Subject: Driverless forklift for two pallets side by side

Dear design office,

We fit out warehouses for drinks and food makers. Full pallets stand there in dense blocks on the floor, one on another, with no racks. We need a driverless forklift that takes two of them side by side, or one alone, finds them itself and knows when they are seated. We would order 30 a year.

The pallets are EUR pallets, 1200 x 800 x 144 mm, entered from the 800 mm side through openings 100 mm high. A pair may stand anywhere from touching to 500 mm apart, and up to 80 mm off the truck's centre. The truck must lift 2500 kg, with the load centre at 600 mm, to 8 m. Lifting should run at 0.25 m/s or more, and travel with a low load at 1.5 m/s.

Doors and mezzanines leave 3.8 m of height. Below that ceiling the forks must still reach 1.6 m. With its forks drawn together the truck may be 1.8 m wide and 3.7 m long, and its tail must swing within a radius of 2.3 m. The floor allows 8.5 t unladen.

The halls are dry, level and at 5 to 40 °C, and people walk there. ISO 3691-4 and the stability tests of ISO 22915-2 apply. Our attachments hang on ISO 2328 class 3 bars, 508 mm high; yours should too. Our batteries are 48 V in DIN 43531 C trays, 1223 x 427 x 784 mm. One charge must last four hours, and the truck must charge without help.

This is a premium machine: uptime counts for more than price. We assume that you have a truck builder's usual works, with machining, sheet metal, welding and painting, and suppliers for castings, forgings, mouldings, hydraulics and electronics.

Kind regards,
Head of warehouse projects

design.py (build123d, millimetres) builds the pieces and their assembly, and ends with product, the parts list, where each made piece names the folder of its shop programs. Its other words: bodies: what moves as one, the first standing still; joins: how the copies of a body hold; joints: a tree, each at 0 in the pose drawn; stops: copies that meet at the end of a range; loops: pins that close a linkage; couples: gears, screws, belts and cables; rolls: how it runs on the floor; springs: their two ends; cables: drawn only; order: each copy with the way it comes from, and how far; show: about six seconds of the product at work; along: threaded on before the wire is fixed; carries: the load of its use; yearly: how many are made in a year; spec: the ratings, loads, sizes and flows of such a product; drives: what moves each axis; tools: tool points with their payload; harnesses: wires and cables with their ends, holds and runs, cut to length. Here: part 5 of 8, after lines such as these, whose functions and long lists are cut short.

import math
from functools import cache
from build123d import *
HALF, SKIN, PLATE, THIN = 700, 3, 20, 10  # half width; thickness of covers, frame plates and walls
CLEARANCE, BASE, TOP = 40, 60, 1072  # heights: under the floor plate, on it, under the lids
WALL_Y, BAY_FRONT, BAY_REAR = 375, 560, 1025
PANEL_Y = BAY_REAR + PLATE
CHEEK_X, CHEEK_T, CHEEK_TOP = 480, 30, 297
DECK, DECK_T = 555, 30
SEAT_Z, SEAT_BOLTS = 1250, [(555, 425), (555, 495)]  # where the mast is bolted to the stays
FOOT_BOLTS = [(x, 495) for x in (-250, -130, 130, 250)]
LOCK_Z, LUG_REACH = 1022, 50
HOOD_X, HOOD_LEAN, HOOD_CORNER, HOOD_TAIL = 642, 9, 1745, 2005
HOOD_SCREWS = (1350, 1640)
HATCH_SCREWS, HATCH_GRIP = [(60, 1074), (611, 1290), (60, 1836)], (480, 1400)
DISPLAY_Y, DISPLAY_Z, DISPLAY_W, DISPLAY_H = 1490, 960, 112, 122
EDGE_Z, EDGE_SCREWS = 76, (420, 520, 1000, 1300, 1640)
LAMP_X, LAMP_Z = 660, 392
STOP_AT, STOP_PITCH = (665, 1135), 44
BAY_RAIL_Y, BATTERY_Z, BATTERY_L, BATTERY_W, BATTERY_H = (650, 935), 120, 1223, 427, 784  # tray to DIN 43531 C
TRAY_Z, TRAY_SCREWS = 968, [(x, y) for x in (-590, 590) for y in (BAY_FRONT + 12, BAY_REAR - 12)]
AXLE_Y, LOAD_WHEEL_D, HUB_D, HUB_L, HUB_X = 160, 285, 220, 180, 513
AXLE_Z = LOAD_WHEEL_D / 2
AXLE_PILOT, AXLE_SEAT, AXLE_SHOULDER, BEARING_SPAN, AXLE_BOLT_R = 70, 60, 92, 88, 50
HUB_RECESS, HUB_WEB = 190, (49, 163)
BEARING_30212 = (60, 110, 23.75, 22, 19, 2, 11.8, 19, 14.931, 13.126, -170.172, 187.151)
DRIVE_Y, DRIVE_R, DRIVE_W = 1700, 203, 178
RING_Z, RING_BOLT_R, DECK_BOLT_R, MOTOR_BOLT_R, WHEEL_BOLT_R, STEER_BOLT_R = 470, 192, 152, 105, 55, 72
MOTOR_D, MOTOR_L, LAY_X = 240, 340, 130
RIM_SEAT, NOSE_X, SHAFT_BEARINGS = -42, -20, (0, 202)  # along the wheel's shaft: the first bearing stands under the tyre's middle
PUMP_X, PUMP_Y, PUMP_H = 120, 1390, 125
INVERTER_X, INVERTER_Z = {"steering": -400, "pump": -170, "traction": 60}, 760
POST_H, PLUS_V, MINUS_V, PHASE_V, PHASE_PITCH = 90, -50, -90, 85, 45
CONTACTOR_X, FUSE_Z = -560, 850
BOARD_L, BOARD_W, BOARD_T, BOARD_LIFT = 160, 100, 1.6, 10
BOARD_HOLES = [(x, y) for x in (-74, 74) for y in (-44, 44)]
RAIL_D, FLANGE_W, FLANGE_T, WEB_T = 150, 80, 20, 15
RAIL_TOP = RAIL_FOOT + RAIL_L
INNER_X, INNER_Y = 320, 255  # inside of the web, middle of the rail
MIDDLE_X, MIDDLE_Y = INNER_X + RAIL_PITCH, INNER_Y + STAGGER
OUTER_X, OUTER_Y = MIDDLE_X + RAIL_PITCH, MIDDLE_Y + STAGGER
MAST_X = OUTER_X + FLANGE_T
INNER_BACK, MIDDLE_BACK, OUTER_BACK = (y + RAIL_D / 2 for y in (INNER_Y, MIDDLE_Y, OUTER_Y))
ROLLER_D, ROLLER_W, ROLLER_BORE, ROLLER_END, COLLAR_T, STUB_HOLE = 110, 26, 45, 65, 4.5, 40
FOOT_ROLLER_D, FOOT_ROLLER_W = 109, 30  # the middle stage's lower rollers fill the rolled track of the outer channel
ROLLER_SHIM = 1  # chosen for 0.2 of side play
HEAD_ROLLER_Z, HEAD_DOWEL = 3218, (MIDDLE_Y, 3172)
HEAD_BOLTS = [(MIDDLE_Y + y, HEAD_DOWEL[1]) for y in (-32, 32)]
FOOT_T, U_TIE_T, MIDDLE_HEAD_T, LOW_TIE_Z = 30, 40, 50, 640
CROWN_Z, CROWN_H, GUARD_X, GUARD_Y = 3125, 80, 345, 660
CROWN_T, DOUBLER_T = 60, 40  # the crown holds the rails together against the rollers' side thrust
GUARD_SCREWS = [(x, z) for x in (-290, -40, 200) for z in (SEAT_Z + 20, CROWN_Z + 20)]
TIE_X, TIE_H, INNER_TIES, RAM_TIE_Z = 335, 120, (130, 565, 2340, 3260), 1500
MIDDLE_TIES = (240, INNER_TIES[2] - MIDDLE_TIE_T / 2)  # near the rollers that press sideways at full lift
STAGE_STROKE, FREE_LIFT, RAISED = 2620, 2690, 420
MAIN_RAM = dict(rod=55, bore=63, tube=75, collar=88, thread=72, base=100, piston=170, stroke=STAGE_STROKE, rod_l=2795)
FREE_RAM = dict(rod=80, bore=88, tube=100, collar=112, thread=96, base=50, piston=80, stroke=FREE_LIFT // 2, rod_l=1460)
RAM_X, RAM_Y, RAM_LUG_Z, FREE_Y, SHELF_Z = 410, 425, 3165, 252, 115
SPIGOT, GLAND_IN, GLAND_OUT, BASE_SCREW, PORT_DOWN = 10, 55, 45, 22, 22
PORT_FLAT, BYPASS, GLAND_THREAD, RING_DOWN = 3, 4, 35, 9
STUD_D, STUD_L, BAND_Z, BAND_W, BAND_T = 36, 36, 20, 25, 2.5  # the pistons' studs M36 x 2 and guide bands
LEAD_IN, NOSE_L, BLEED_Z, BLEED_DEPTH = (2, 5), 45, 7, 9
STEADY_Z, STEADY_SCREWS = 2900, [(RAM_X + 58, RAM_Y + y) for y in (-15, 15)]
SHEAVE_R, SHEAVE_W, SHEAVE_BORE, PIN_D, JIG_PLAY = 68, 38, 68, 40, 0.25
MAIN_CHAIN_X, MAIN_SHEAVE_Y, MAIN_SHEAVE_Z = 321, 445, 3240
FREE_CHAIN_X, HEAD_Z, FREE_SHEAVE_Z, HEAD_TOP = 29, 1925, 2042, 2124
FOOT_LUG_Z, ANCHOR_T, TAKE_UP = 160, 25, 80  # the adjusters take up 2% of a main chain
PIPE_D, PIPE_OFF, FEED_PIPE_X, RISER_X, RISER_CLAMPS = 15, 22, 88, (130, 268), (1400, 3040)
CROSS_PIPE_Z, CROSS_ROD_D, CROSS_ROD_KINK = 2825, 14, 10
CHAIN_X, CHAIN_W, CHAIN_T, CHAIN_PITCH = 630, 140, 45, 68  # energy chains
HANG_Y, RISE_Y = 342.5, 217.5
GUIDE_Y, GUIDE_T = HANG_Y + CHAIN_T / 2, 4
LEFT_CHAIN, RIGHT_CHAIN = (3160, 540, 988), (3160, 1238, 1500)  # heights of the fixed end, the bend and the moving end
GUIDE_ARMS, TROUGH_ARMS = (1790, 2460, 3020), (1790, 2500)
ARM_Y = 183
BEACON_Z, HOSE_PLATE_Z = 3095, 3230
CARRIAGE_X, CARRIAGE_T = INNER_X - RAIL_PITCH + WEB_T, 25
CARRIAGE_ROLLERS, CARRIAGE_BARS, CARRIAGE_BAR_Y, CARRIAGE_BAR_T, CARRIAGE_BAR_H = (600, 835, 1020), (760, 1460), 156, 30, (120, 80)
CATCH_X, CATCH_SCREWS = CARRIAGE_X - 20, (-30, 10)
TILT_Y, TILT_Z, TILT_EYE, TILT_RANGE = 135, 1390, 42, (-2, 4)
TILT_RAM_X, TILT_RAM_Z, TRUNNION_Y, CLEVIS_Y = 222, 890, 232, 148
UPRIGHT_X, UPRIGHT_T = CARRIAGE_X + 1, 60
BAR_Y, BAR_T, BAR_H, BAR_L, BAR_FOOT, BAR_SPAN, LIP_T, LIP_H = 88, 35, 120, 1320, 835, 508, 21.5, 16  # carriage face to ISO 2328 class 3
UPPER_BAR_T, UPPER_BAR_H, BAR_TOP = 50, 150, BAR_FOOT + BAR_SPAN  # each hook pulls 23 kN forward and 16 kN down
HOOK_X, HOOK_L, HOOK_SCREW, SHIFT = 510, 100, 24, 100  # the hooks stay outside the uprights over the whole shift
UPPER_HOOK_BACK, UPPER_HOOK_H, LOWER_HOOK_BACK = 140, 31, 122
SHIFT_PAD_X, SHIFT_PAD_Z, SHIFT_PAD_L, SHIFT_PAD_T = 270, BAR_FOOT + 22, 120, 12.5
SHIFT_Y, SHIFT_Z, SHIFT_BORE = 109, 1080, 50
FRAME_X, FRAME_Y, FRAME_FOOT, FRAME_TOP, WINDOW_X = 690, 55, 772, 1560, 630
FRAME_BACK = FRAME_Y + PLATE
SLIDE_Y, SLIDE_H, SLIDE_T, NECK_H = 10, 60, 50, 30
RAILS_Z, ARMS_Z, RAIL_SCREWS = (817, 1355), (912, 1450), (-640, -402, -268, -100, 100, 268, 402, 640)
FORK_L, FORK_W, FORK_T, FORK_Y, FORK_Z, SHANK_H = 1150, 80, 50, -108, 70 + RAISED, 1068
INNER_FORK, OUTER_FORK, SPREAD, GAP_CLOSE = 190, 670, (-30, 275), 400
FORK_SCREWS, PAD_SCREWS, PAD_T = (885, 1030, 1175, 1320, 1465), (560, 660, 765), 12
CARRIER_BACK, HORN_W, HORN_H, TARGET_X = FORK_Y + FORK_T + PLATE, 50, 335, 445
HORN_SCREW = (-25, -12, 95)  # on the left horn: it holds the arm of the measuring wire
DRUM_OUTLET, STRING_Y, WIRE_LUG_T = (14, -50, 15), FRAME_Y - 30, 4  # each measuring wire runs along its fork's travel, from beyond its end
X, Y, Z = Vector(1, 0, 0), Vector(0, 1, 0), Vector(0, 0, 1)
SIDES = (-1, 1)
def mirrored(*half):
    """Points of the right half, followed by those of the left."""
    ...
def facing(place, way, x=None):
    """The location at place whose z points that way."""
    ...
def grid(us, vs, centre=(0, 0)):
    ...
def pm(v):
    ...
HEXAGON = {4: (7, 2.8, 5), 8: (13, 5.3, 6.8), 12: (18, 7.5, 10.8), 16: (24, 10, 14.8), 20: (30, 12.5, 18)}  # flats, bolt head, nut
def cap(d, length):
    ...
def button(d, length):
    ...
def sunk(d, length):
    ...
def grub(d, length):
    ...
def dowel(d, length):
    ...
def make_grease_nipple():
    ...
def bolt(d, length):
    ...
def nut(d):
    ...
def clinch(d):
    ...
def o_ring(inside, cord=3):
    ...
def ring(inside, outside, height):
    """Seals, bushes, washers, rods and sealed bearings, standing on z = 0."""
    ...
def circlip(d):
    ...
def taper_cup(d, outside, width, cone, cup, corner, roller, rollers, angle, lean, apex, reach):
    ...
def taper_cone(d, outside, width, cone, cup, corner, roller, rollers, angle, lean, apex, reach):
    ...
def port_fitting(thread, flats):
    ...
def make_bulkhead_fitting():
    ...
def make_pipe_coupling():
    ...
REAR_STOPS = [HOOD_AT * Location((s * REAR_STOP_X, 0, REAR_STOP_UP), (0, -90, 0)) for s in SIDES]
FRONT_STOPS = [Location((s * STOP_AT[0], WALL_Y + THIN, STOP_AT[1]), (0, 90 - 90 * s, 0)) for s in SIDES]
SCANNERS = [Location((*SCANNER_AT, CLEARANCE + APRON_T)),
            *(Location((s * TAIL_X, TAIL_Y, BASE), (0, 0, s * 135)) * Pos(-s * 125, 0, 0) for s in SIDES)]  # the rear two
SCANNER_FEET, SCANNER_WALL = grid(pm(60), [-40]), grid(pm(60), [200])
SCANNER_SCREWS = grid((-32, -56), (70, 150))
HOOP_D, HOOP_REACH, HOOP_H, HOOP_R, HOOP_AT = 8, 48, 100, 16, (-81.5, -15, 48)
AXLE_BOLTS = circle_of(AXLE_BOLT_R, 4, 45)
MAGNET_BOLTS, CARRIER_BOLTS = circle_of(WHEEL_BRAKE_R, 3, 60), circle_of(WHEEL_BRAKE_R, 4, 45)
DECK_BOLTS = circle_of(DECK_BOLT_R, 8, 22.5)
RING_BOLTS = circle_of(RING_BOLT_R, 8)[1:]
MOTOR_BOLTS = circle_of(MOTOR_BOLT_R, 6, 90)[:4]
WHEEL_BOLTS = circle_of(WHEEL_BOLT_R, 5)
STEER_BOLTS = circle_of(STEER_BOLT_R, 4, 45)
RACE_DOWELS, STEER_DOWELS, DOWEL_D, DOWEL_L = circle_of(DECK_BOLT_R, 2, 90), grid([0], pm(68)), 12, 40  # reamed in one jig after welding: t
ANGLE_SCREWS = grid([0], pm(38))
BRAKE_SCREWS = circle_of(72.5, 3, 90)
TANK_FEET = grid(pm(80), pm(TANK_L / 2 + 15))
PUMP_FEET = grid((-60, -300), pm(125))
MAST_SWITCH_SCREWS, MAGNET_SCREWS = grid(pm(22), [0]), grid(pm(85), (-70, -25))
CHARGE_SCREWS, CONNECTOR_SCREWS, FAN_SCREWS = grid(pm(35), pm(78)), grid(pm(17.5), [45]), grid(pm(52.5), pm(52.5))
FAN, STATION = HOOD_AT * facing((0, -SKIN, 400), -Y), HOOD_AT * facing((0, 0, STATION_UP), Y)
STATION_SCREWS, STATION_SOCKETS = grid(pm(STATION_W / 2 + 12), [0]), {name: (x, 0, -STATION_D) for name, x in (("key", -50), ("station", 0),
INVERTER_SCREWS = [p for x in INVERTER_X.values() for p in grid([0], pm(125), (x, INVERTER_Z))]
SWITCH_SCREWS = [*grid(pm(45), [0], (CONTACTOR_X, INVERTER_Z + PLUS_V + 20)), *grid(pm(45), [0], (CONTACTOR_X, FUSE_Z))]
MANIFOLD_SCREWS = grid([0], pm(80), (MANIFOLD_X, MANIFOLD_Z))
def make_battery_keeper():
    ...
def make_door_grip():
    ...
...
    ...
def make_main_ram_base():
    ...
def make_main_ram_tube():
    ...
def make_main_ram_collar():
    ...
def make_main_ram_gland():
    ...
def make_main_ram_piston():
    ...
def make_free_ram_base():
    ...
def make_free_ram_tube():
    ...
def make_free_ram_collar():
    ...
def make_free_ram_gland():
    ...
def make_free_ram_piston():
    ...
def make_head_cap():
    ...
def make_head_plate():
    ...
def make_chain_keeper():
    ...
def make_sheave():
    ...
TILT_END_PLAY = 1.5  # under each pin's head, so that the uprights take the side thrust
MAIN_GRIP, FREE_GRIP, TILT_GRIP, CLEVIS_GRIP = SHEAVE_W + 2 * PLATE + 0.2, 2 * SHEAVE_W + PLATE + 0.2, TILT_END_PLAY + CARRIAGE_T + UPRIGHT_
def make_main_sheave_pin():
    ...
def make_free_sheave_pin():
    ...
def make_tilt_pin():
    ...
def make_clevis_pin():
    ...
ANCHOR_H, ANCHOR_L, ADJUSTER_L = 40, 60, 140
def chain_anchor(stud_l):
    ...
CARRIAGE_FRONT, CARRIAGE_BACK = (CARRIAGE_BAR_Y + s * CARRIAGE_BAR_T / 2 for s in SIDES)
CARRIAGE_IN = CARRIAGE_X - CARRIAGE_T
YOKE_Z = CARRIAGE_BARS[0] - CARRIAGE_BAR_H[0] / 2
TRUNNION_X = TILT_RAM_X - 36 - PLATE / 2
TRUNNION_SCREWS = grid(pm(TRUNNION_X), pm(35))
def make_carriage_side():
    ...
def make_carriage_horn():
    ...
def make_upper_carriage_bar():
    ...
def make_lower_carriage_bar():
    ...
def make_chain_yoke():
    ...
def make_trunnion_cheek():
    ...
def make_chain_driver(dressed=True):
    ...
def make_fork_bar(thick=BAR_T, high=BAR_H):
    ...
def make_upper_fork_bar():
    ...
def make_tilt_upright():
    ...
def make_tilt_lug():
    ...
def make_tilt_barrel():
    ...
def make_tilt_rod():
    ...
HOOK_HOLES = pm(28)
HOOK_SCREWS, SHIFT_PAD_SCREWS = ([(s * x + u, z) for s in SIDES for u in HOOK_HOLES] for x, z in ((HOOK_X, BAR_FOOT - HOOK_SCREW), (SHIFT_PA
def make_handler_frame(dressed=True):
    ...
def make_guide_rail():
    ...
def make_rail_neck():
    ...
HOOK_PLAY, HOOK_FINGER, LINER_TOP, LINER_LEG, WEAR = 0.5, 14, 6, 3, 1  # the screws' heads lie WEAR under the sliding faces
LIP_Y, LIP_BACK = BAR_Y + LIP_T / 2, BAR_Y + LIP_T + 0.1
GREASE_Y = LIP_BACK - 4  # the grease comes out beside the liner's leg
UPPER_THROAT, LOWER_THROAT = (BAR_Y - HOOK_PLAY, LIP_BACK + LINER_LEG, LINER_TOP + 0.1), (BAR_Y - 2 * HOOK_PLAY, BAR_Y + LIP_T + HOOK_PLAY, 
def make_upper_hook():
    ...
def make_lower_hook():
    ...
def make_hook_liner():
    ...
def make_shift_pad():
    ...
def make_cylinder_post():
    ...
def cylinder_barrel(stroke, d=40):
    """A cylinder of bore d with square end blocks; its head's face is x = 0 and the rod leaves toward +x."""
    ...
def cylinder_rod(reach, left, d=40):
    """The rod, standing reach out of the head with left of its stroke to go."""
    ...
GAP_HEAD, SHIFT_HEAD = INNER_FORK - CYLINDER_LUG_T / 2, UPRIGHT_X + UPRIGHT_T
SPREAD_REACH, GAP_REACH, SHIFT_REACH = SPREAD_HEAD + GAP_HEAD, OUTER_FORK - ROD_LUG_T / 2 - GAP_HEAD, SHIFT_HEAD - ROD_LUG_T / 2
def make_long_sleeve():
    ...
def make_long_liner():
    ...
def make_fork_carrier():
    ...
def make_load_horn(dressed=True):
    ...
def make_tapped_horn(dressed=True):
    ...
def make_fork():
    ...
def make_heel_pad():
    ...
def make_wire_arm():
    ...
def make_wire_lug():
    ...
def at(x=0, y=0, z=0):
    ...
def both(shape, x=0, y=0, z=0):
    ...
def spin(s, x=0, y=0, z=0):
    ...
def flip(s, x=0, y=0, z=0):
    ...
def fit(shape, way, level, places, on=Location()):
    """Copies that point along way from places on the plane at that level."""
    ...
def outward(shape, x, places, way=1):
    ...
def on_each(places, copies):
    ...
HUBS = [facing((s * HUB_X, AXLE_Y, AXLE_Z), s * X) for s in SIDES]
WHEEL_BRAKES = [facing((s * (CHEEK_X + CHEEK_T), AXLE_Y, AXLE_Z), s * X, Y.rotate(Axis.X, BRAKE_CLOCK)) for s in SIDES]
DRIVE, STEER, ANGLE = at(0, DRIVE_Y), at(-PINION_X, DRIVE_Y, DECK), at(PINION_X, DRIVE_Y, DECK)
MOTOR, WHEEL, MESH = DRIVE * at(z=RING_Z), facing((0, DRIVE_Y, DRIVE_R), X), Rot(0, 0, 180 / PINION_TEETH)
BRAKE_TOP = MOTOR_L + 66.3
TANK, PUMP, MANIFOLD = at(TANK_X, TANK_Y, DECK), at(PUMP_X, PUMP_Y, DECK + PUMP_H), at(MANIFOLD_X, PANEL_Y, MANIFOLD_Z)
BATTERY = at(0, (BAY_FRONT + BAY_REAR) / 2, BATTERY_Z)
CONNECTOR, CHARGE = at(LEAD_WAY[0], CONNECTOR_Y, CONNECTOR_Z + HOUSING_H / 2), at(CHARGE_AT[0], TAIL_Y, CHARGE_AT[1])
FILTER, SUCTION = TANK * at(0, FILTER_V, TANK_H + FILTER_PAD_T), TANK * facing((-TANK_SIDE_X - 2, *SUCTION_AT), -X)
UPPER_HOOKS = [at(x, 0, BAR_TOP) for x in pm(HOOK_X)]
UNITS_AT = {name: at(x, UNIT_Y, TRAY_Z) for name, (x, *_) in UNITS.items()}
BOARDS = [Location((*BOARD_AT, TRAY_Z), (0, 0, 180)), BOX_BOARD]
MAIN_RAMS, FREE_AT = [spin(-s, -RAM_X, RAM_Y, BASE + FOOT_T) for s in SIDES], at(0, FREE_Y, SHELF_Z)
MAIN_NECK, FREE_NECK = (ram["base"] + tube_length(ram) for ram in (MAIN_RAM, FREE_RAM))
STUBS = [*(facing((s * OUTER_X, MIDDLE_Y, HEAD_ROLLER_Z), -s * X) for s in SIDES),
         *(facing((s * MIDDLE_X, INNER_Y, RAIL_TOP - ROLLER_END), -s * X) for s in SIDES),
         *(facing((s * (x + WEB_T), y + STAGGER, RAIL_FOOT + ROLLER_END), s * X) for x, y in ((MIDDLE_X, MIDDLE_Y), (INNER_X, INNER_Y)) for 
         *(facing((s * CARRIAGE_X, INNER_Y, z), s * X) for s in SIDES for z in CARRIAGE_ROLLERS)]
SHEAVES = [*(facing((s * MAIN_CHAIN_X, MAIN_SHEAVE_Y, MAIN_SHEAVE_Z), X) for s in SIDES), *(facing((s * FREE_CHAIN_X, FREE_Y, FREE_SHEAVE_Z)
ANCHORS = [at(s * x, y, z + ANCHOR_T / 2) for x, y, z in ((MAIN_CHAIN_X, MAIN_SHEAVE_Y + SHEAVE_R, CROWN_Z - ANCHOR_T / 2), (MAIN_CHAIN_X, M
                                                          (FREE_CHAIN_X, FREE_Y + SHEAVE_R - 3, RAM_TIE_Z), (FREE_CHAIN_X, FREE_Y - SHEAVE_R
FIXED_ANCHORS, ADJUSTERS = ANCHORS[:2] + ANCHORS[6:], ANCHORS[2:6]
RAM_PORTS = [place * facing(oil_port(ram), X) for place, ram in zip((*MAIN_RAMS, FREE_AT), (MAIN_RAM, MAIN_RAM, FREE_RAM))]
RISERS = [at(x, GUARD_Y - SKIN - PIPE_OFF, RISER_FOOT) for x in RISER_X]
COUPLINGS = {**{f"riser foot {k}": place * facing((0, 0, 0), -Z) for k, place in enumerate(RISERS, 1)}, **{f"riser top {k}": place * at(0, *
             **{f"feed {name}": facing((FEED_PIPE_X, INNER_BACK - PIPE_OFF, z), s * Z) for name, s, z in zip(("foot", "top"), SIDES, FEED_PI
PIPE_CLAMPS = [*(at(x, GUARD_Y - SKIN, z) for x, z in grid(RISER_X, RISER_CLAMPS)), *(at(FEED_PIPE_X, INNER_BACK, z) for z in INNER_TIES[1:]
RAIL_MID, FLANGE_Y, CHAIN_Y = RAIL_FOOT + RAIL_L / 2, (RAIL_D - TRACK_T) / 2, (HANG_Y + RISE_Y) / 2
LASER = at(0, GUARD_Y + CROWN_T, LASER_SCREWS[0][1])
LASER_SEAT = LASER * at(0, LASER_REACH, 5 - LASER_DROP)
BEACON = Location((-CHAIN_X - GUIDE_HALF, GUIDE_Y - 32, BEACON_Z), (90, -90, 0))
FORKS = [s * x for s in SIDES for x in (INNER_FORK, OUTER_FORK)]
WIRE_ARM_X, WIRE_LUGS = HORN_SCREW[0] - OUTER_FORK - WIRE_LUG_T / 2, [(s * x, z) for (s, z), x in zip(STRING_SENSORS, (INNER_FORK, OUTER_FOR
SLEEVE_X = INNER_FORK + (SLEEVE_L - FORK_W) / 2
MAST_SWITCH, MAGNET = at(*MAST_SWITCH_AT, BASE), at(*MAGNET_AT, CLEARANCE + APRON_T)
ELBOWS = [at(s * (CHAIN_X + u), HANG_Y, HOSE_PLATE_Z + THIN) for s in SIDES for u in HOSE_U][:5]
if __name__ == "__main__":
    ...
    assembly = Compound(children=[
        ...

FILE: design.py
        at(z=TOP) * make_battery_lid(),  # Battery lid-1
        *fit(button(8, 16), Z, TOP + SKIN, LID_SCREWS),  # Button screw M8x16
        at() * make_hood_wall(),  # Hood wall-1
        at(z=TOP) * make_hood_top(),  # Hood top-1
        *[flip(s, z=TOP + 1.5 * SKIN) * make_hood_hatch() for s in SIDES],  # Hood hatch
        *both(make_door_grip(), *HATCH_GRIP, TOP + 2 * SKIN),  # Door grip
        *fit(button(6, 12), Z, TOP + 2 * SKIN, mirrored(*HATCH_SCREWS)),  # Button screw M6x12
        *fit(clinch(6), -Z, TOP, mirrored(*HATCH_SCREWS)),  # Clinch nut M6
        *outward(button(8, 16), HOOD_X, grid(HOOD_SCREWS, [DECK + LUG_REACH])),  # Button screw M8x16
        FAN * make_hood_fan(),  # Hood fan-1
        *fit(cap(4, 50), -Z, -SKIN, FAN_SCREWS, FAN),  # Fan screw
        *fit(nut(4), Z, 38, FAN_SCREWS, FAN),  # Fan nut
        facing((-HOOD_X, DISPLAY_Y, DISPLAY_Z), -X) * make_display(),  # Display-1
        at(*AERIAL_AT, TOP + SKIN) * make_aerial(),  # Aerial-1
        at(*AERIAL_AT, TOP - 5) * ring(16, 24, 5),  # Aerial nut-1
        *[at(s * (HALF + 7.5) - 7.5) * make_front_edge_carrier() for s in SIDES],  # Front edge carrier
        *[at(s * (HALF + 7.5) - 7.5) * make_rear_edge_carrier() for s in SIDES],  # Rear edge carrier
        *[flip(s, HALF + 15, 0, EDGE_Z) * make_contact_edge() for s in SIDES],  # Contact edge
        *[flip(s, HALF + 15, 0, EDGE_Z) * make_edge_rail() for s in SIDES],  # Edge rail
        *outward(button(6, 30), HALF + 18, grid(EDGE_SCREWS, [EDGE_Z])),  # Edge screw
        *outward(make_stub_axle(), CHEEK_X, [(AXLE_Y, AXLE_Z)]),  # Stub axle
        *outward(cap(12, 40), CHEEK_X - 15, [(AXLE_Y + y, AXLE_Z + z) for y, z in AXLE_BOLTS], -1),  # Axle screw
        *on_each(WHEEL_BRAKES, [make_wheel_brake_magnet()]),  # Wheel brake magnet
        *on_each(WHEEL_BRAKES, fit(cap(10, 45), -Z, -CHEEK_T, MAGNET_BOLTS)),  # Wheel brake screw
        *on_each(HUBS, [at(z=HUB_WEB[0]) * make_wheel_brake_carrier()]),  # Wheel brake carrier
        *on_each(HUBS, fit(cap(10, 130), Z, HUB_WEB[1], CARRIER_BOLTS)),  # Hub screw
        *on_each(HUBS, [make_wheel_hub()]),  # Wheel hub
        *on_each(HUBS, [at(z=HUB_L / 2) * tyre(HUB_D, LOAD_WHEEL_D, HUB_L)]),  # Load tyre
        *on_each(HUBS, [facing((0, 0, z), s * Z) * taper_cup(*BEARING_30212) for s, z in zip(SIDES, CUP_SEATS)]),  # Wheel bearing cup
        *on_each(HUBS, [facing((0, 0, z), s * Z) * taper_cone(*BEARING_30212) for s, z in zip(SIDES, CUP_SEATS)]),  # Wheel bearing cone
        *on_each(HUBS, [at(z=z) * ring(AXLE_PILOT, BEARING_30212[1], 8) for z in (HUB_WEB[0] + 1, HUB_WEB[1] - 12)]),  # Hub seal
        *outward(make_seal_sleeve(), CHEEK_X + AXLE_SHOULDER + BEARING_SPAN, [(AXLE_Y, AXLE_Z)]),  # Seal sleeve
        *outward(make_axle_nut(), CHEEK_X + AXLE_SHOULDER + BEARING_SPAN + 14, [(AXLE_Y, AXLE_Z)]),  # Axle nut
        DRIVE * make_gear_case(),  # Gear case-1
        WHEEL * make_wheel_shaft(),  # Wheel shaft-1
        *[WHEEL * facing((0, 0, z), way) * taper_cup(*BEARING_30212) for z, way in zip(SHAFT_BEARINGS, (Z, -Z))],  # Shaft bearing cup
        *[WHEEL * facing((0, 0, z), way) * taper_cone(*BEARING_30212) for z, way in zip(SHAFT_BEARINGS, (Z, -Z))],  # Shaft bearing cone
        WHEEL * at(z=NOSE_X) * ring(*BEARING_30212[:2], 10),  # Shaft seal-1
        DRIVE * at(LAY_X) * make_layshaft(),  # Layshaft-1
        MOTOR * at(z=-44) * keyed_disc(49, 26),  # Input pinion-1
        WHEEL * make_drive_rim(),  # Drive rim-1
        WHEEL * tyre(305, 2 * DRIVE_R, DRIVE_W),  # Drive tyre-1
        *fit(bolt(12, 35), -Z, RIM_SEAT - 18, WHEEL_BOLTS, WHEEL),  # Wheel bolt
        MOTOR * make_traction_stator(),  # Traction stator-1
        MOTOR * make_traction_rotor(),  # Traction rotor-1
        *[MOTOR * at(z=z) * ring(46.1, 62, 16) for z in (24, MOTOR_L - 40)],  # Motor bearing outer ring
        *[MOTOR * at(z=z) * ring(30, 46, 16) for z in (24, MOTOR_L - 40)],  # Motor bearing inner ring
        *fit(cap(10, 35), -Z, -15, MOTOR_BOLTS, MOTOR),  # Cap screw M10x35
        MOTOR * at(z=MOTOR_L) * make_brake_magnet(),  # Brake magnet-1
        MOTOR * at(z=MOTOR_L + 0.2) * keyed_disc(124, 11.6),  # Brake disc-1
        *fit(cap(8, 80), Z, BRAKE_TOP, BRAKE_SCREWS, MOTOR),  # Brake screw
        MOTOR * at(z=BRAKE_TOP) * make_motor_encoder(),  # Motor encoder-1
        *fit(cap(4, 12), Z, BRAKE_TOP + 4, grid(pm(38), [0]), MOTOR),  # Motor encoder screw
        MOTOR * make_slewing_gear(),  # Slewing gear-1
        MOTOR * make_slewing_race(),  # Slewing race-1
        *fit(cap(12, 35), -Z, -15, RING_BOLTS, MOTOR),  # Slewing gear screw
        *fit(cap(12, 50), Z, DECK, DECK_BOLTS, DRIVE),  # Cap screw M12x50
        *fit(dowel(DOWEL_D, DOWEL_L), Z, DECK - DECK_T - 15, RACE_DOWELS, DRIVE),  # Deck dowel
        *fit(dowel(DOWEL_D, DOWEL_L), -Z, 12, STEER_DOWELS, STEER),  # Deck dowel
        STEER * make_steering_gearbox(),  # Steering gearbox-1
        STEER * MESH * make_planet_carrier(),  # Planet carrier-1
        STEER * at(z=70) * ring(12, 20, 30),  # Sun gear-1
        *fit(cap(10, 30), Z, 12, STEER_BOLTS, STEER),  # Cap screw M10x30
        STEER * at(z=120) * make_steering_stator(),  # Steering stator-1
        STEER * at(z=120) * make_steering_rotor(),  # Steering rotor-1
        *fit(cap(6, 16), Z, 128, grid([0], pm(51)), STEER),  # Cap screw M6x16
        STEER * MESH * at(z=RING_Z + 1 - DECK) * make_steering_pinion(),  # Steering pinion-1
        STEER * at(z=RING_Z - 2 - DECK) * ring(11, 40, 3),  # Pinion washer-1
        *fit(cap(10, 20), -Z, RING_Z - 2 - DECK, [(0, 0)], STEER),  # Pinion screw
        ANGLE * make_steering_encoder(),  # Steering encoder-1
        ANGLE * MESH * make_encoder_shaft(),  # Encoder shaft-1
        ANGLE * MESH * at(z=-53) * make_encoder_pinion(),  # Encoder pinion-1
        ANGLE * MESH * facing((14, 0, -59), X) * grub(5, 10),  # Pinion set screw-1
        *fit(cap(6, 16), Z, 4, ANGLE_SCREWS, ANGLE),  # Cap screw M6x16
        TANK * make_tank_floor(),  # Tank floor-1
        TANK * make_tank_shell(),  # Tank shell-1
        TANK * at(TANK_SIDE_X) * make_tank_side(),  # Tank side-1
        TANK * at(-TANK_SIDE_X) * make_tank_port_side(),  # Tank port side-1
        SUCTION * make_suction_boss(),  # Suction boss-1
        FILTER * at(z=-FILTER_PAD_T) * make_filter_pad(),  # Filter pad-1
        *fit(cap(8, 20), Z, 6, TANK_FEET, TANK),  # Cap screw M8x20
        FILTER * make_return_filter(),  # Return filter-1
        *fit(cap(6, 16), Z, 6, FILTER_SCREWS, FILTER),  # Cap screw M6x16
        SUCTION * at(z=PLATE) * port_fitting(SUCTION_THREAD, 41),  # Suction fitting-1
        PUMP * make_pump_motor(),  # Pump motor-1
        *fit(cap(10, 35), Z, 15 - PUMP_H, PUMP_FEET, PUMP),  # Cap screw M10x35
        PUMP * make_gear_pump(),  # Gear pump-1
        *fit(cap(10, 30), X, 14, grid(pm(62), [0]), PUMP),  # Cap screw M10x30
        MANIFOLD * make_lift_manifold(),  # Lift manifold-1
        *fit(cap(8, 120), Y, PANEL_Y + MANIFOLD_D, MANIFOLD_SCREWS),  # Manifold screw
        BATTERY * make_battery(),  # Battery-1
        *[c for y in BAY_RAIL_Y for c in both(make_battery_keeper(), BATTERY_L / 2 + 1 + THIN / 2, y, BASE)],  # Battery keeper
        *outward(bolt(12, 30), BATTERY_L / 2 + 1 + THIN, grid(BAY_RAIL_Y, [BASE + 35])),  # Keeper bolt
        CONNECTOR * connector_half(),  # Battery socket-1
        CONNECTOR * Rot(180, 0, 0) * connector_half(),  # Battery plug-1
        *fit(cap(6, 40), Z, HOUSING_H / 2, CONNECTOR_SCREWS, CONNECTOR),  # Battery socket screw
        CHARGE * make_charging_plate(),  # Charging plate-1
        *fit(button(6, 16), Y, 8, CHARGE_SCREWS, CHARGE),  # Button screw M6x16
        at(INVERTER_X["steering"], PANEL_Y, INVERTER_Z) * make_inverter(),  # Steering inverter-1
        *[at(INVERTER_X[name], PANEL_Y, INVERTER_Z) * make_inverter() for name in ("pump", "traction")],  # Inverter

        *fit(cap(8, 25), Y, PANEL_Y + 10, INVERTER_SCREWS),  # Inverter screw
        at(CONTACTOR_X, PANEL_Y, INVERTER_Z + PLUS_V + 20) * make_contactor(),  # Contactor-1
        at(CONTACTOR_X, PANEL_Y, FUSE_Z) * make_main_fuse(),  # Main fuse-1
        *fit(cap(6, 16), Y, PANEL_Y + 5, SWITCH_SCREWS),  # Cap screw M6x16
        at(0, PANEL_Y + POST_H, INVERTER_Z + PLUS_V) * make_plus_bar(),  # Plus bar-1
        at(0, PANEL_Y + POST_H, INVERTER_Z + MINUS_V) * make_minus_bar(),  # Minus bar-1
        Location((CONTACTOR_X, PANEL_Y + POST_H, FUSE_LINK[0]), (0, -90, 0)) * make_fuse_bar(),  # Fuse bar-1
        *fit(bolt(8, 20), Y, PANEL_Y + POST_H + BUS_T, BUS_SCREWS),  # Bus bolt
        at(z=TRAY_Z) * make_control_tray(),  # Control tray-1
        *fit(cap(6, 12), Z, TRAY_Z, TRAY_SCREWS),  # Cap screw M6x12
        UNITS_AT["Converter"] * control_unit("Converter"),  # Converter-1
        UNITS_AT["Safety controller"] * control_unit("Safety controller"),  # Safety controller-1
        UNITS_AT["Vehicle computer"] * control_unit("Vehicle computer"),  # Vehicle computer-1
        *fit(cap(5, 10), Z, TRAY_Z + 4, UNIT_SCREWS),  # Cap screw M5x10
        *fit(clinch(5), -Z, TRAY_Z - SKIN, UNIT_SCREWS),  # Clinch nut M5
        *on_each(BOARDS, fit(make_board_spacer(), Z, 0, BOARD_HOLES)),  # Board spacer
        *on_each(BOARDS, [at(z=BOARD_LIFT) * make_valve_board()]),  # Valve board
        *on_each(BOARDS, fit(cap(3, 6), Z, BOARD_LIFT + BOARD_T, BOARD_HOLES)),  # Board screw
        *on_each(FRONT_STOPS + REAR_STOPS, [make_stop_box()]),  # Stop box
        *on_each(FRONT_STOPS + REAR_STOPS, fit(make_stop_head(), X, 30, [(34, 0)])),  # Stop head
        *on_each(FRONT_STOPS + REAR_STOPS, fit(cap(5, 10), Y, 4, grid([0], pm(STOP_PITCH)))),  # Cap screw M5x10
        *on_each(REAR_STOPS, fit(clinch(5), -Y, -SKIN, grid([0], pm(STOP_PITCH)))),  # Clinch nut M5
        STATION * make_control_station(),  # Control station-1
        *fit(cap(5, 10), Z, 4, STATION_SCREWS, STATION),  # Cap screw M5x10
        *fit(clinch(5), -Z, -SKIN, STATION_SCREWS, STATION),  # Clinch nut M5
        *on_each(SCANNERS, [make_scanner_foot()]),  # Scanner foot
        *on_each(SCANNERS, [make_scanner_bracket()]),  # Scanner bracket
        SCANNERS[0] * at(*HOOP_AT) * make_scanner_hoop(),  # Scanner hoop-1
        *fit(button(6, 12), Z, 4, SCANNER_FEET, SCANNERS[0]),  # Button screw M6x12
        *on_each(SCANNERS[1:], fit(button(6, 12), -Y, -4, SCANNER_WALL)),  # Button screw M6x12
        *on_each(SCANNERS, [make_scanner()]),  # Scanner
        *on_each(SCANNERS, [make_scanner_window()]),  # Scanner window
        *on_each(SCANNERS, outward(button(6, 12), 81.5, SCANNER_SCREWS)),  # Button screw M6x12
        MAGNET * make_magnet_sensor(),  # Magnet sensor-1
        *fit(cap(6, 12), Z, 4, MAGNET_SCREWS, MAGNET),  # Cap screw M6x12
        facing((LAMP_X, WALL_Y, LAMP_Z), -Y) * make_spot_lamp(),  # Spot lamp-1
        facing((LAMP_X, WALL_Y - 30, LAMP_Z), -Y) * ring(0, 56, 4),  # Spot lens-1
        facing((LAMP_X, WALL_Y + THIN, LAMP_Z), Y) * ring(20, 30, 6),  # Lamp nut-1
        *[Location((s * MAST_X, OUTER_Y, BASE), (0, 0, s * 90)) * make_outer_rail() for s in SIDES],  # Outer rail
        at(z=BASE) * make_mast_foot(),  # Mast foot-1
        at(z=LOW_TIE_Z) * make_low_tie(),  # Low tie-1
        at(z=SEAT_Z) * make_seat_tie(),  # Seat tie-1
        *fit(bolt(20, 50), Z, BASE + FOOT_T, FOOT_BOLTS),  # Foot bolt
        *fit(bolt(20, 60), Z, SEAT_Z + U_TIE_T, mirrored(*SEAT_BOLTS)),  # Seat bolt
        *both(make_crown_side(), MAST_X + PLATE / 2),  # Crown side
        *both(make_crown_doubler(), MAST_X + PLATE + DOUBLER_T / 2),  # Crown doubler
        at(y=GUARD_Y) * make_crown_tie(),  # Crown tie-1
        *[flip(s, z=CROWN_Z - ANCHOR_T / 2) * make_anchor_gusset() for s in SIDES],  # Anchor gusset
        *both(make_roller_head(), OUTER_X + FLANGE_T / 2),  # Roller head
        *outward(bolt(16, 40), MAST_X + PLATE, HEAD_BOLTS),  # Head bolt
        *outward(ring(8.5, 14.08, 40), OUTER_X, [HEAD_DOWEL]),  # Head dowel
        *[flip(s, z=STEADY_Z - PLATE / 2) * make_steady_lug() for s in SIDES],  # Steady lug
        *[flip(s, z=STEADY_Z + THIN / 2) * make_ram_steady() for s in SIDES],  # Ram steady
        *fit(cap(10, 25), Z, STEADY_Z + THIN, mirrored(*STEADY_SCREWS)),  # Steady screw
        *on_each(STUBS, [make_roller_stub()]),  # Roller stub
        *on_each(STUBS, [at(z=COLLAR_T) * ring(ROLLER_BORE + 0.2, 55, ROLLER_SHIM)]),  # Roller shim
        *on_each(STUBS[:4] + STUBS[6:], [at(z=COLLAR_T + ROLLER_SHIM) * make_mast_roller()]),  # Mast roller
        *on_each(STUBS[4:6], [at(z=COLLAR_T + ROLLER_SHIM) * make_mast_roller(FOOT_ROLLER_D, FOOT_ROLLER_W)]),  # Foot roller
        at() * make_mast_guard(),  # Mast guard-1
        *fit(button(8, 16), -Y, GUARD_Y - SKIN, GUARD_SCREWS),  # Guard screw
        *on_each(RISERS, [make_riser_pipe()]),  # Riser pipe
        at(FEED_PIPE_X, INNER_BACK - PIPE_OFF, FEED_PIPE[0]) * make_feed_pipe(),  # Feed pipe-1
        *on_each(COUPLINGS.values(), [make_pipe_coupling()]),  # Pipe coupling
        *on_each(PIPE_CLAMPS, [make_pipe_clamp()]),  # Pipe clamp
        *on_each(PIPE_CLAMPS, fit(cap(6, 40), -Y, 2 - CLAMP_H, [(CLAMP_OFF, 0)])),  # Clamp screw
        *on_each(PIPE_CLAMPS[:4], fit(clinch(6), Y, SKIN, [(CLAMP_OFF, 0)])),  # Clinch nut M6
        LASER * make_laser_bracket(),  # Laser bracket-1
        LASER * make_laser_rib(),  # Laser rib-1
        *fit(cap(8, 20), Y, GUARD_Y + CROWN_T + 5, LASER_SCREWS),  # Cap screw M8x20
        LASER_SEAT * make_navigation_laser(),  # Navigation laser-1
        *fit(cap(6, 16), Z, 5, grid(pm(64), [0]), LASER_SEAT),  # Cap screw M6x16
        *fit(clinch(6), -Z, -5, grid(pm(64), [0]), LASER_SEAT),  # Clinch nut M6
        *[at(0, GUIDE_Y + GUIDE_T, z) * make_guide_arm() for z in GUIDE_ARMS],  # Guide arm
        *[at(0, GUIDE_Y + GUIDE_T, z + v) * make_guide_rib() for z in GUIDE_ARMS for v in pm(32)],  # Guide rib
        at(-CHAIN_X, GUIDE_Y) * make_left_chain_guide(),  # Left chain guide-1
        *fit(sunk(5, 12), -Y, GUIDE_Y, grid(GUIDE_SCREWS, GUIDE_ARMS)),  # Guide screw
        *[flip(s, CHAIN_X, GUIDE_Y, HOSE_PLATE_Z + THIN / 2) * make_hose_plate() for s in SIDES],  # Hose plate
        *on_each(ELBOWS, [make_bulkhead_fitting()]),  # Bulkhead fitting
        at(-CHAIN_X, CHAIN_Y) * mast_chain(LEFT_CHAIN, -1),  # Left energy chain-1
        at(CHAIN_X, CHAIN_Y) * mast_chain(RIGHT_CHAIN, 1),  # Right energy chain-1
        *[c for s in SIDES for c in fit(button(6, 16), -Y, GUIDE_Y - 5, chain_screws(LEFT_CHAIN[0]), at(s * CHAIN_X))],  # Button screw M6x16
        *[c for s, t in zip(SIDES, (GUIDE_T, 6)) for c in fit(clinch(6), Y, GUIDE_Y + t, chain_screws(LEFT_CHAIN[0]), at(s * CHAIN_X))],  # Clinch nut M6
        at(-CHAIN_X, RISE_Y, LEFT_CHAIN[2]) * make_left_chain_end(),  # Left chain end-1
        at(CHAIN_X, RISE_Y, RIGHT_CHAIN[2]) * make_right_chain_end(),  # Right chain end-1
        *fit(button(6, 16), -Y, ARM_Y, chain_screws(LEFT_CHAIN[2]), at(-CHAIN_X)),  # Button screw M6x16
        *fit(button(6, 12), X, CHAIN_X + CHAIN_W / 2 + 16, grid([RISE_Y], pm(15), (0, RIGHT_CHAIN[2] + 10))),  # Button screw M6x12
        BEACON * make_beacon(),  # Beacon-1
        *fit(cap(5, 10), Z, 4, grid([0], pm(48)), BEACON),  # Cap screw M5x10
        *fit(clinch(5), -Z, -GUIDE_T, grid([0], pm(48)), BEACON),  # Clinch nut M5
        *[facing((s * (x + WEB_T / 2), y, RAIL_MID), -X, Z) * make_rail_web() for x, y in ((MIDDLE_X, MIDDLE_Y), (INNER_X, INNER_Y)) for s in SIDES],  # Rail web
        *[spin(s, x + WEB_T / 2, y + FLANGE_Y, RAIL_MID) * make_notched_flange() for x, y in ((MIDDLE_X, MIDDLE_Y), (INNER_X, INNER_Y)) for s in SIDES],  # Notched flange
        *[spin(s, MIDDLE_X + WEB_T / 2, MIDDLE_Y - FLANGE_Y, RAIL_MID) * flip(-1) * make_notched_flange() for s in SIDES],  # Notched flange
        *both(make_plain_flange(), INNER_X + WEB_T / 2, INNER_Y - FLANGE_Y, RAIL_MID),  # Plain flange
        *[at(z=z) * make_middle_tie() for z in MIDDLE_TIES],  # Middle tie
        at(z=RAIL_TOP) * make_middle_head(),  # Middle head-1
        *both(make_outer_sheave_cheek(), CHEEK_OUT + PLATE / 2),  # Outer sheave cheek
        *both(make_inner_sheave_cheek(), CHEEK_OUT - SHEAVE_W - PLATE / 2),  # Inner sheave cheek
        *[flip(s, z=RAM_LUG_Z + U_TIE_T / 2) * make_ram_lug() for s in SIDES],  # Ram lug
        *fit(cap(16, 65), Z, RAM_LUG_Z + U_TIE_T, grid(pm(RAM_X), [RAM_Y])),  # Ram lug screw
        *[at(0, INNER_BACK, z) * make_inner_tie() for z in INNER_TIES[:2]],  # Inner tie
        at(0, INNER_BACK, INNER_TIES[2]) * make_upper_tie(),  # Upper tie-1
        at(0, INNER_BACK, INNER_TIES[-1]) * make_top_tie(),  # Top tie-1
        *both(make_carriage_stop(), CATCH_X, INNER_BACK, INNER_TIES[-1]),  # Carriage stop
        *fit(sunk(12, 45), -Y, INNER_BACK - PLATE, grid(pm(CATCH_X), CATCH_SCREWS, (0, INNER_TIES[-1]))),  # Carriage stop screw
        at(0, INNER_BACK + CROSS_ROD_D / 2, CROSS_PIPE_Z) * make_cross_rod(),  # Cross rod-1
        at(0, INNER_BACK, RAM_TIE_Z) * make_ram_tie(),  # Ram tie-1
        at(z=RAM_TIE_Z) * make_ram_saddle(),  # Ram saddle-1
        at(z=SHELF_Z) * make_ram_shelf(),  # Ram shelf-1
        *[flip(s, z=FOOT_LUG_Z) * make_chain_lug() for s in SIDES],  # Chain lug
        at(0, ARM_Y, LEFT_CHAIN[2]) * make_left_chain_arm(),  # Left chain arm-1
        at(0, ARM_Y) * make_head_arm(),  # Head arm-1
        *[at(0, ARM_Y, z) * make_trough_arm() for z in TROUGH_ARMS],  # Trough arm
        at(CHAIN_X, GUIDE_Y) * make_chain_hanger(),  # Chain hanger-1
        at(0, TROUGH_Y) * make_chain_trough(),  # Chain trough-1
        *fit(button(8, 12), -Y, TROUGH_Y, TROUGH_SCREWS),  # Button screw M8x12
        *on_each(MAIN_RAMS, [make_main_ram_base()]),  # Main ram base
        *on_each(MAIN_RAMS, [at(z=MAIN_RAM["base"]) * make_main_ram_tube()]),  # Main ram tube
        *on_each(MAIN_RAMS, [at(z=MAIN_NECK) * make_main_ram_collar()]),  # Main ram collar
        *on_each(MAIN_RAMS, [at(z=MAIN_NECK + GLAND_IN) * make_main_ram_gland()]),  # Main ram gland
        *on_each(MAIN_RAMS, [at(z=MAIN_NECK + GLAND_IN - RING_DOWN) * o_ring(69)]),  # Main O-ring
        *on_each(MAIN_RAMS, [at(z=MAIN_NECK + GLAND_IN + SEAL_Z) * ring(55 - SEAL_LIP, 65, SEAL_H)]),  # Main rod seal
        *on_each(MAIN_RAMS, [at(z=MAIN_NECK + GLAND_IN + GLAND_OUT - WIPER_H) * ring(55, 65, WIPER_H)]),  # Main wiper
        *on_each(MAIN_RAMS, [at(z=MAIN_RAM["base"] + SPIGOT) * make_main_ram_piston()]),  # Main ram piston
        *on_each(MAIN_RAMS, [at(z=MAIN_RAM["base"] + SPIGOT + BAND_Z) * guide_band(MAIN_RAM)]),  # Main guide band
        *on_each(MAIN_RAMS, [at(z=MAIN_NECK + GLAND_IN) * bleeder(MAIN_RAM) * make_bleed_screw()]),  # Bleed screw
        *on_each(MAIN_RAMS, [at(z=MAIN_RAM["base"] + SPIGOT + MAIN_RAM["piston"]) * make_main_rod()]),  # Main rod
        *on_each(MAIN_RAMS, [at(z=MAIN_RAM["base"] + SPIGOT + MAIN_RAM["piston"] + MAIN_RAM["rod_l"] - NOSE_L) * make_rod_nose()]),  # Rod nose
        *on_each(RAM_PORTS, [port_fitting(18, 24)]),  # Port fitting
        *fit(sunk(12, 45), -Z, BASE, RAM_FOOT_SCREWS),  # Main ram screw
        FREE_AT * make_free_ram_base(),  # Free ram base-1
        FREE_AT * at(z=FREE_RAM["base"]) * make_free_ram_tube(),  # Free ram tube-1
        FREE_AT * at(z=FREE_NECK) * make_free_ram_collar(),  # Free ram collar-1
        FREE_AT * at(z=FREE_NECK + GLAND_IN) * make_free_ram_gland(),  # Free ram gland-1
        FREE_AT * at(z=FREE_NECK + GLAND_IN - RING_DOWN) * o_ring(93),  # Free O-ring-1
        FREE_AT * at(z=FREE_NECK + GLAND_IN + SEAL_Z) * ring(80 - SEAL_LIP, 90, SEAL_H),  # Free rod seal-1
        FREE_AT * at(z=FREE_NECK + GLAND_IN + GLAND_OUT - WIPER_H) * ring(80, 90, WIPER_H),  # Free wiper-1
        FREE_AT * at(z=FREE_RAM["base"] + SPIGOT + RAISED / 2) * make_free_ram_piston(),  # Free ram piston-1
        FREE_AT * at(z=FREE_RAM["base"] + SPIGOT + RAISED / 2 + BAND_Z) * guide_band(FREE_RAM),  # Free guide band-1
        FREE_AT * at(z=FREE_NECK + GLAND_IN) * bleeder(FREE_RAM) * make_bleed_screw(),  # Bleed screw-3
        at(0, FREE_Y, HEAD_Z - FREE_RAM["rod_l"]) * make_free_rod(),  # Free rod-1
        *fit(sunk(12, 55), -Z, -U_TIE_T, grid([0], pm(BASE_SCREW)), FREE_AT),  # Free ram screw
        at(0, FREE_Y, HEAD_Z) * make_head_cap(),  # Head cap-1
        at(0, FREE_Y) * make_head_plate(),  # Head plate-1
        at(0, FREE_Y, HEAD_TOP) * make_chain_keeper(),  # Chain keeper-1
        *fit(cap(10, 40), Z, HEAD_Z + PLATE, CAP_SCREWS, at(0, FREE_Y)),  # Head cap screw
        *on_each(SHEAVES, [make_sheave()]),  # Sheave
        *on_each(SHEAVES, [at(z=0.5 - SHEAVE_W / 2) * ring(54.1, SHEAVE_BORE, SHEAVE_W - 1)]),  # Sheave bearing outer ring
        *on_each(SHEAVES, [at(z=-SHEAVE_W / 2) * ring(PIN_D, 54, SHEAVE_W)]),  # Sheave bearing inner ring
        *outward(make_main_sheave_pin(), CHEEK_OUT - SHEAVE_W - PLATE, [(MAIN_SHEAVE_Y, MAIN_SHEAVE_Z)]),  # Main sheave pin
        *fit(grub(8, 20), Y, MAIN_SHEAVE_Y + PIN_D / 2 + 20, grid(pm(CHEEK_OUT - SHEAVE_W - PLATE / 2), [MAIN_SHEAVE_Z])),  # Set screw M8x20
        *fit(make_free_sheave_pin(), X, -SHEAVE_W - PLATE / 2, [(FREE_Y, FREE_SHEAVE_Z)]),  # Free sheave pin
        *outward(make_tilt_pin(), CARRIAGE_IN - TILT_END_PLAY, [(TILT_Y, TILT_Z)]),  # Tilt pin
        *fit(grub(8, 20), -Y, TILT_Y - PIN_D / 2 - 20, grid(pm(UPRIGHT_X + UPRIGHT_T / 2), [TILT_Z])),  # Set screw M8x20
        *outward(circlip(PIN_D), CHEEK_OUT - SHEAVE_W - PLATE + MAIN_GRIP, [(MAIN_SHEAVE_Y, MAIN_SHEAVE_Z)]),  # Pin circlip
        *outward(circlip(PIN_D), CARRIAGE_IN - TILT_END_PLAY + TILT_GRIP, [(TILT_Y, TILT_Z)]),  # Pin circlip
        *fit(circlip(PIN_D), X, FREE_GRIP - SHEAVE_W - PLATE / 2, [(FREE_Y, FREE_SHEAVE_Z)]),  # Pin circlip
        *on_each(FIXED_ANCHORS, [chain_anchor(ANCHOR_L)]),  # Chain anchor
        *on_each(ADJUSTERS, [at(z=TAKE_UP) * chain_anchor(ADJUSTER_L)]),  # Chain adjuster
        *on_each(ADJUSTERS, [nut(16)]),  # Nut M16
        *on_each(ANCHORS, fit(nut(16), -Z, -ANCHOR_T - HEXAGON[16][2], [(0, 0)])),  # Nut M16
        *on_each(ANCHORS, fit(nut(16), -Z, -ANCHOR_T, [(0, 0)])),  # Nut M16
        *both(make_carriage_side(), CARRIAGE_X - CARRIAGE_T / 2),  # Carriage side
        *both(make_carriage_horn(), CARRIAGE_X - CARRIAGE_T / 2),  # Carriage horn
        at(0, CARRIAGE_BAR_Y, CARRIAGE_BARS[0]) * make_lower_carriage_bar(),  # Lower carriage bar-1
        at(0, CARRIAGE_BAR_Y, CARRIAGE_BARS[1]) * make_upper_carriage_bar(),  # Upper carriage bar-1
        at(z=YOKE_Z) * make_chain_yoke(),  # Chain yoke-1
        at(z=RIGHT_CHAIN[2] + 10) * make_chain_driver(),  # Chain driver-1
        *both(make_trunnion_cheek(), TRUNNION_X),  # Trunnion cheek
        *fit(cap(12, 50), -Y, CARRIAGE_FRONT, TRUNNION_SCREWS, at(z=CARRIAGE_BARS[0])),  # Cap screw M12x50
        *both(make_tilt_barrel(), TILT_RAM_X, TRUNNION_Y, TILT_RAM_Z),  # Tilt barrel
        *both(make_tilt_rod(), TILT_RAM_X, CLEVIS_Y, TILT_RAM_Z),  # Tilt rod
        *both(make_tilt_lug(), TILT_RAM_X, CLEVIS_Y, TILT_RAM_Z),  # Tilt lug
        *outward(make_clevis_pin(), TILT_RAM_X - 22, [(CLEVIS_Y, TILT_RAM_Z)]),  # Clevis pin
        *outward(circlip(20), TILT_RAM_X - 22 + CLEVIS_GRIP, [(CLEVIS_Y, TILT_RAM_Z)]),  # Clevis circlip
        *both(make_tilt_upright(), UPRIGHT_X + UPRIGHT_T / 2),  # Tilt upright
        *outward(ring(PIN_D + 0.04, PIN_D + 4, CARRIAGE_T), CARRIAGE_IN, [(TILT_Y, TILT_Z)]),  # Tilt bush
        flip(-1, 0, BAR_Y, BAR_FOOT) * make_fork_bar(),  # Fork bar-1
        at(0, BAR_Y, BAR_TOP) * make_upper_fork_bar(),  # Upper fork bar-1
        at(-SHIFT_HEAD, SHIFT_Y, SHIFT_Z) * cylinder_barrel(2 * SHIFT, SHIFT_BORE),  # Shift barrel-1
        at(-SHIFT_HEAD, SHIFT_Y, SHIFT_Z) * cylinder_rod(SHIFT_REACH, SHIFT, SHIFT_BORE),  # Shift rod-1
        at(y=FRAME_Y) * make_handler_frame(),  # Handler frame-1
        *on_each(UPPER_HOOKS, [make_upper_hook()]),  # Upper hook
        *on_each(UPPER_HOOKS, [make_hook_liner()]),  # Hook liner
        *on_each(UPPER_HOOKS, fit(sunk(5, 12), -Z, UPPER_THROAT[2] - LINER_TOP + WEAR, grid(HOOK_HOLES, [LIP_Y]))),  # Hook liner screw
        *both(make_shift_pad(), SHIFT_PAD_X, FRAME_BACK, SHIFT_PAD_Z),  # Shift pad
        *fit(sunk(6, 20), Y, FRAME_BACK + SHIFT_PAD_T - WEAR, SHIFT_PAD_SCREWS),  # Shift pad screw
        *on_each(UPPER_HOOKS, [at(0, GREASE_Y, UPPER_HOOK_H) * make_grease_nipple()]),  # Grease nipple
        *both(make_grease_nipple(), SHIFT_PAD_X, FRAME_BACK + SHIFT_PAD_T / 2, SHIFT_PAD_Z + 20),  # Grease nipple
        *both(flip(-1, z=BAR_FOOT) * make_lower_hook(), HOOK_X),  # Lower hook
        *fit(cap(12, 65), Y, LOWER_HOOK_BACK, HOOK_SCREWS),  # Hook screw
        *[at(0, SLIDE_Y, z) * make_guide_rail() for z in RAILS_Z],  # Guide rail
        *[at(0, SLIDE_Y, z) * make_rail_neck() for z in RAILS_Z],  # Rail neck
        *fit(cap(12, 60), Y, FRAME_BACK, grid(RAIL_SCREWS, RAILS_Z)),  # Rail screw
        *both(make_cylinder_post(), WINDOW_X - PLATE / 2),  # Cylinder post
        *[at(x) * make_fork_carrier() for x in FORKS],  # Fork carrier
        *[at(x, CARRIER_BACK, FRAME_TOP) * make_load_horn() for x in FORKS if x != -OUTER_FORK],  # Load horn
        at(-OUTER_FORK, CARRIER_BACK, FRAME_TOP) * make_tapped_horn(),  # Tapped horn-1
        at(-OUTER_FORK - WIRE_LUG_T, CARRIER_BACK, FRAME_TOP) * facing(HORN_SCREW, -X) * cap(10, 16),  # Horn screw-1
        at(WIRE_ARM_X) * make_wire_arm(),  # Wire arm-1
        *[at(x, 0, z) * make_wire_lug() for x, z in WIRE_LUGS],  # Wire lug
        *[facing((x, FORK_Y, FORK_Z), X) * make_fork() for x in FORKS],  # Fork
        *fit(sunk(12, 65), -Y, FORK_Y, grid(FORKS, FORK_SCREWS)),  # Fork screw
        *[at(x, FORK_Y) * make_heel_pad() for x in FORKS],  # Heel pad

        *fit(button(8, 25), -Y, FORK_Y - PAD_T, grid(FORKS, PAD_SCREWS)),  # Button screw M8x25
        *[at(x, SLIDE_Y, z) * make_long_sleeve() for x, z in grid(pm(SLEEVE_X), RAILS_Z)],  # Long sleeve
        *[at(x, SLIDE_Y, z) * make_long_liner() for x, z in grid(pm(SLEEVE_X), RAILS_Z)],  # Long liner
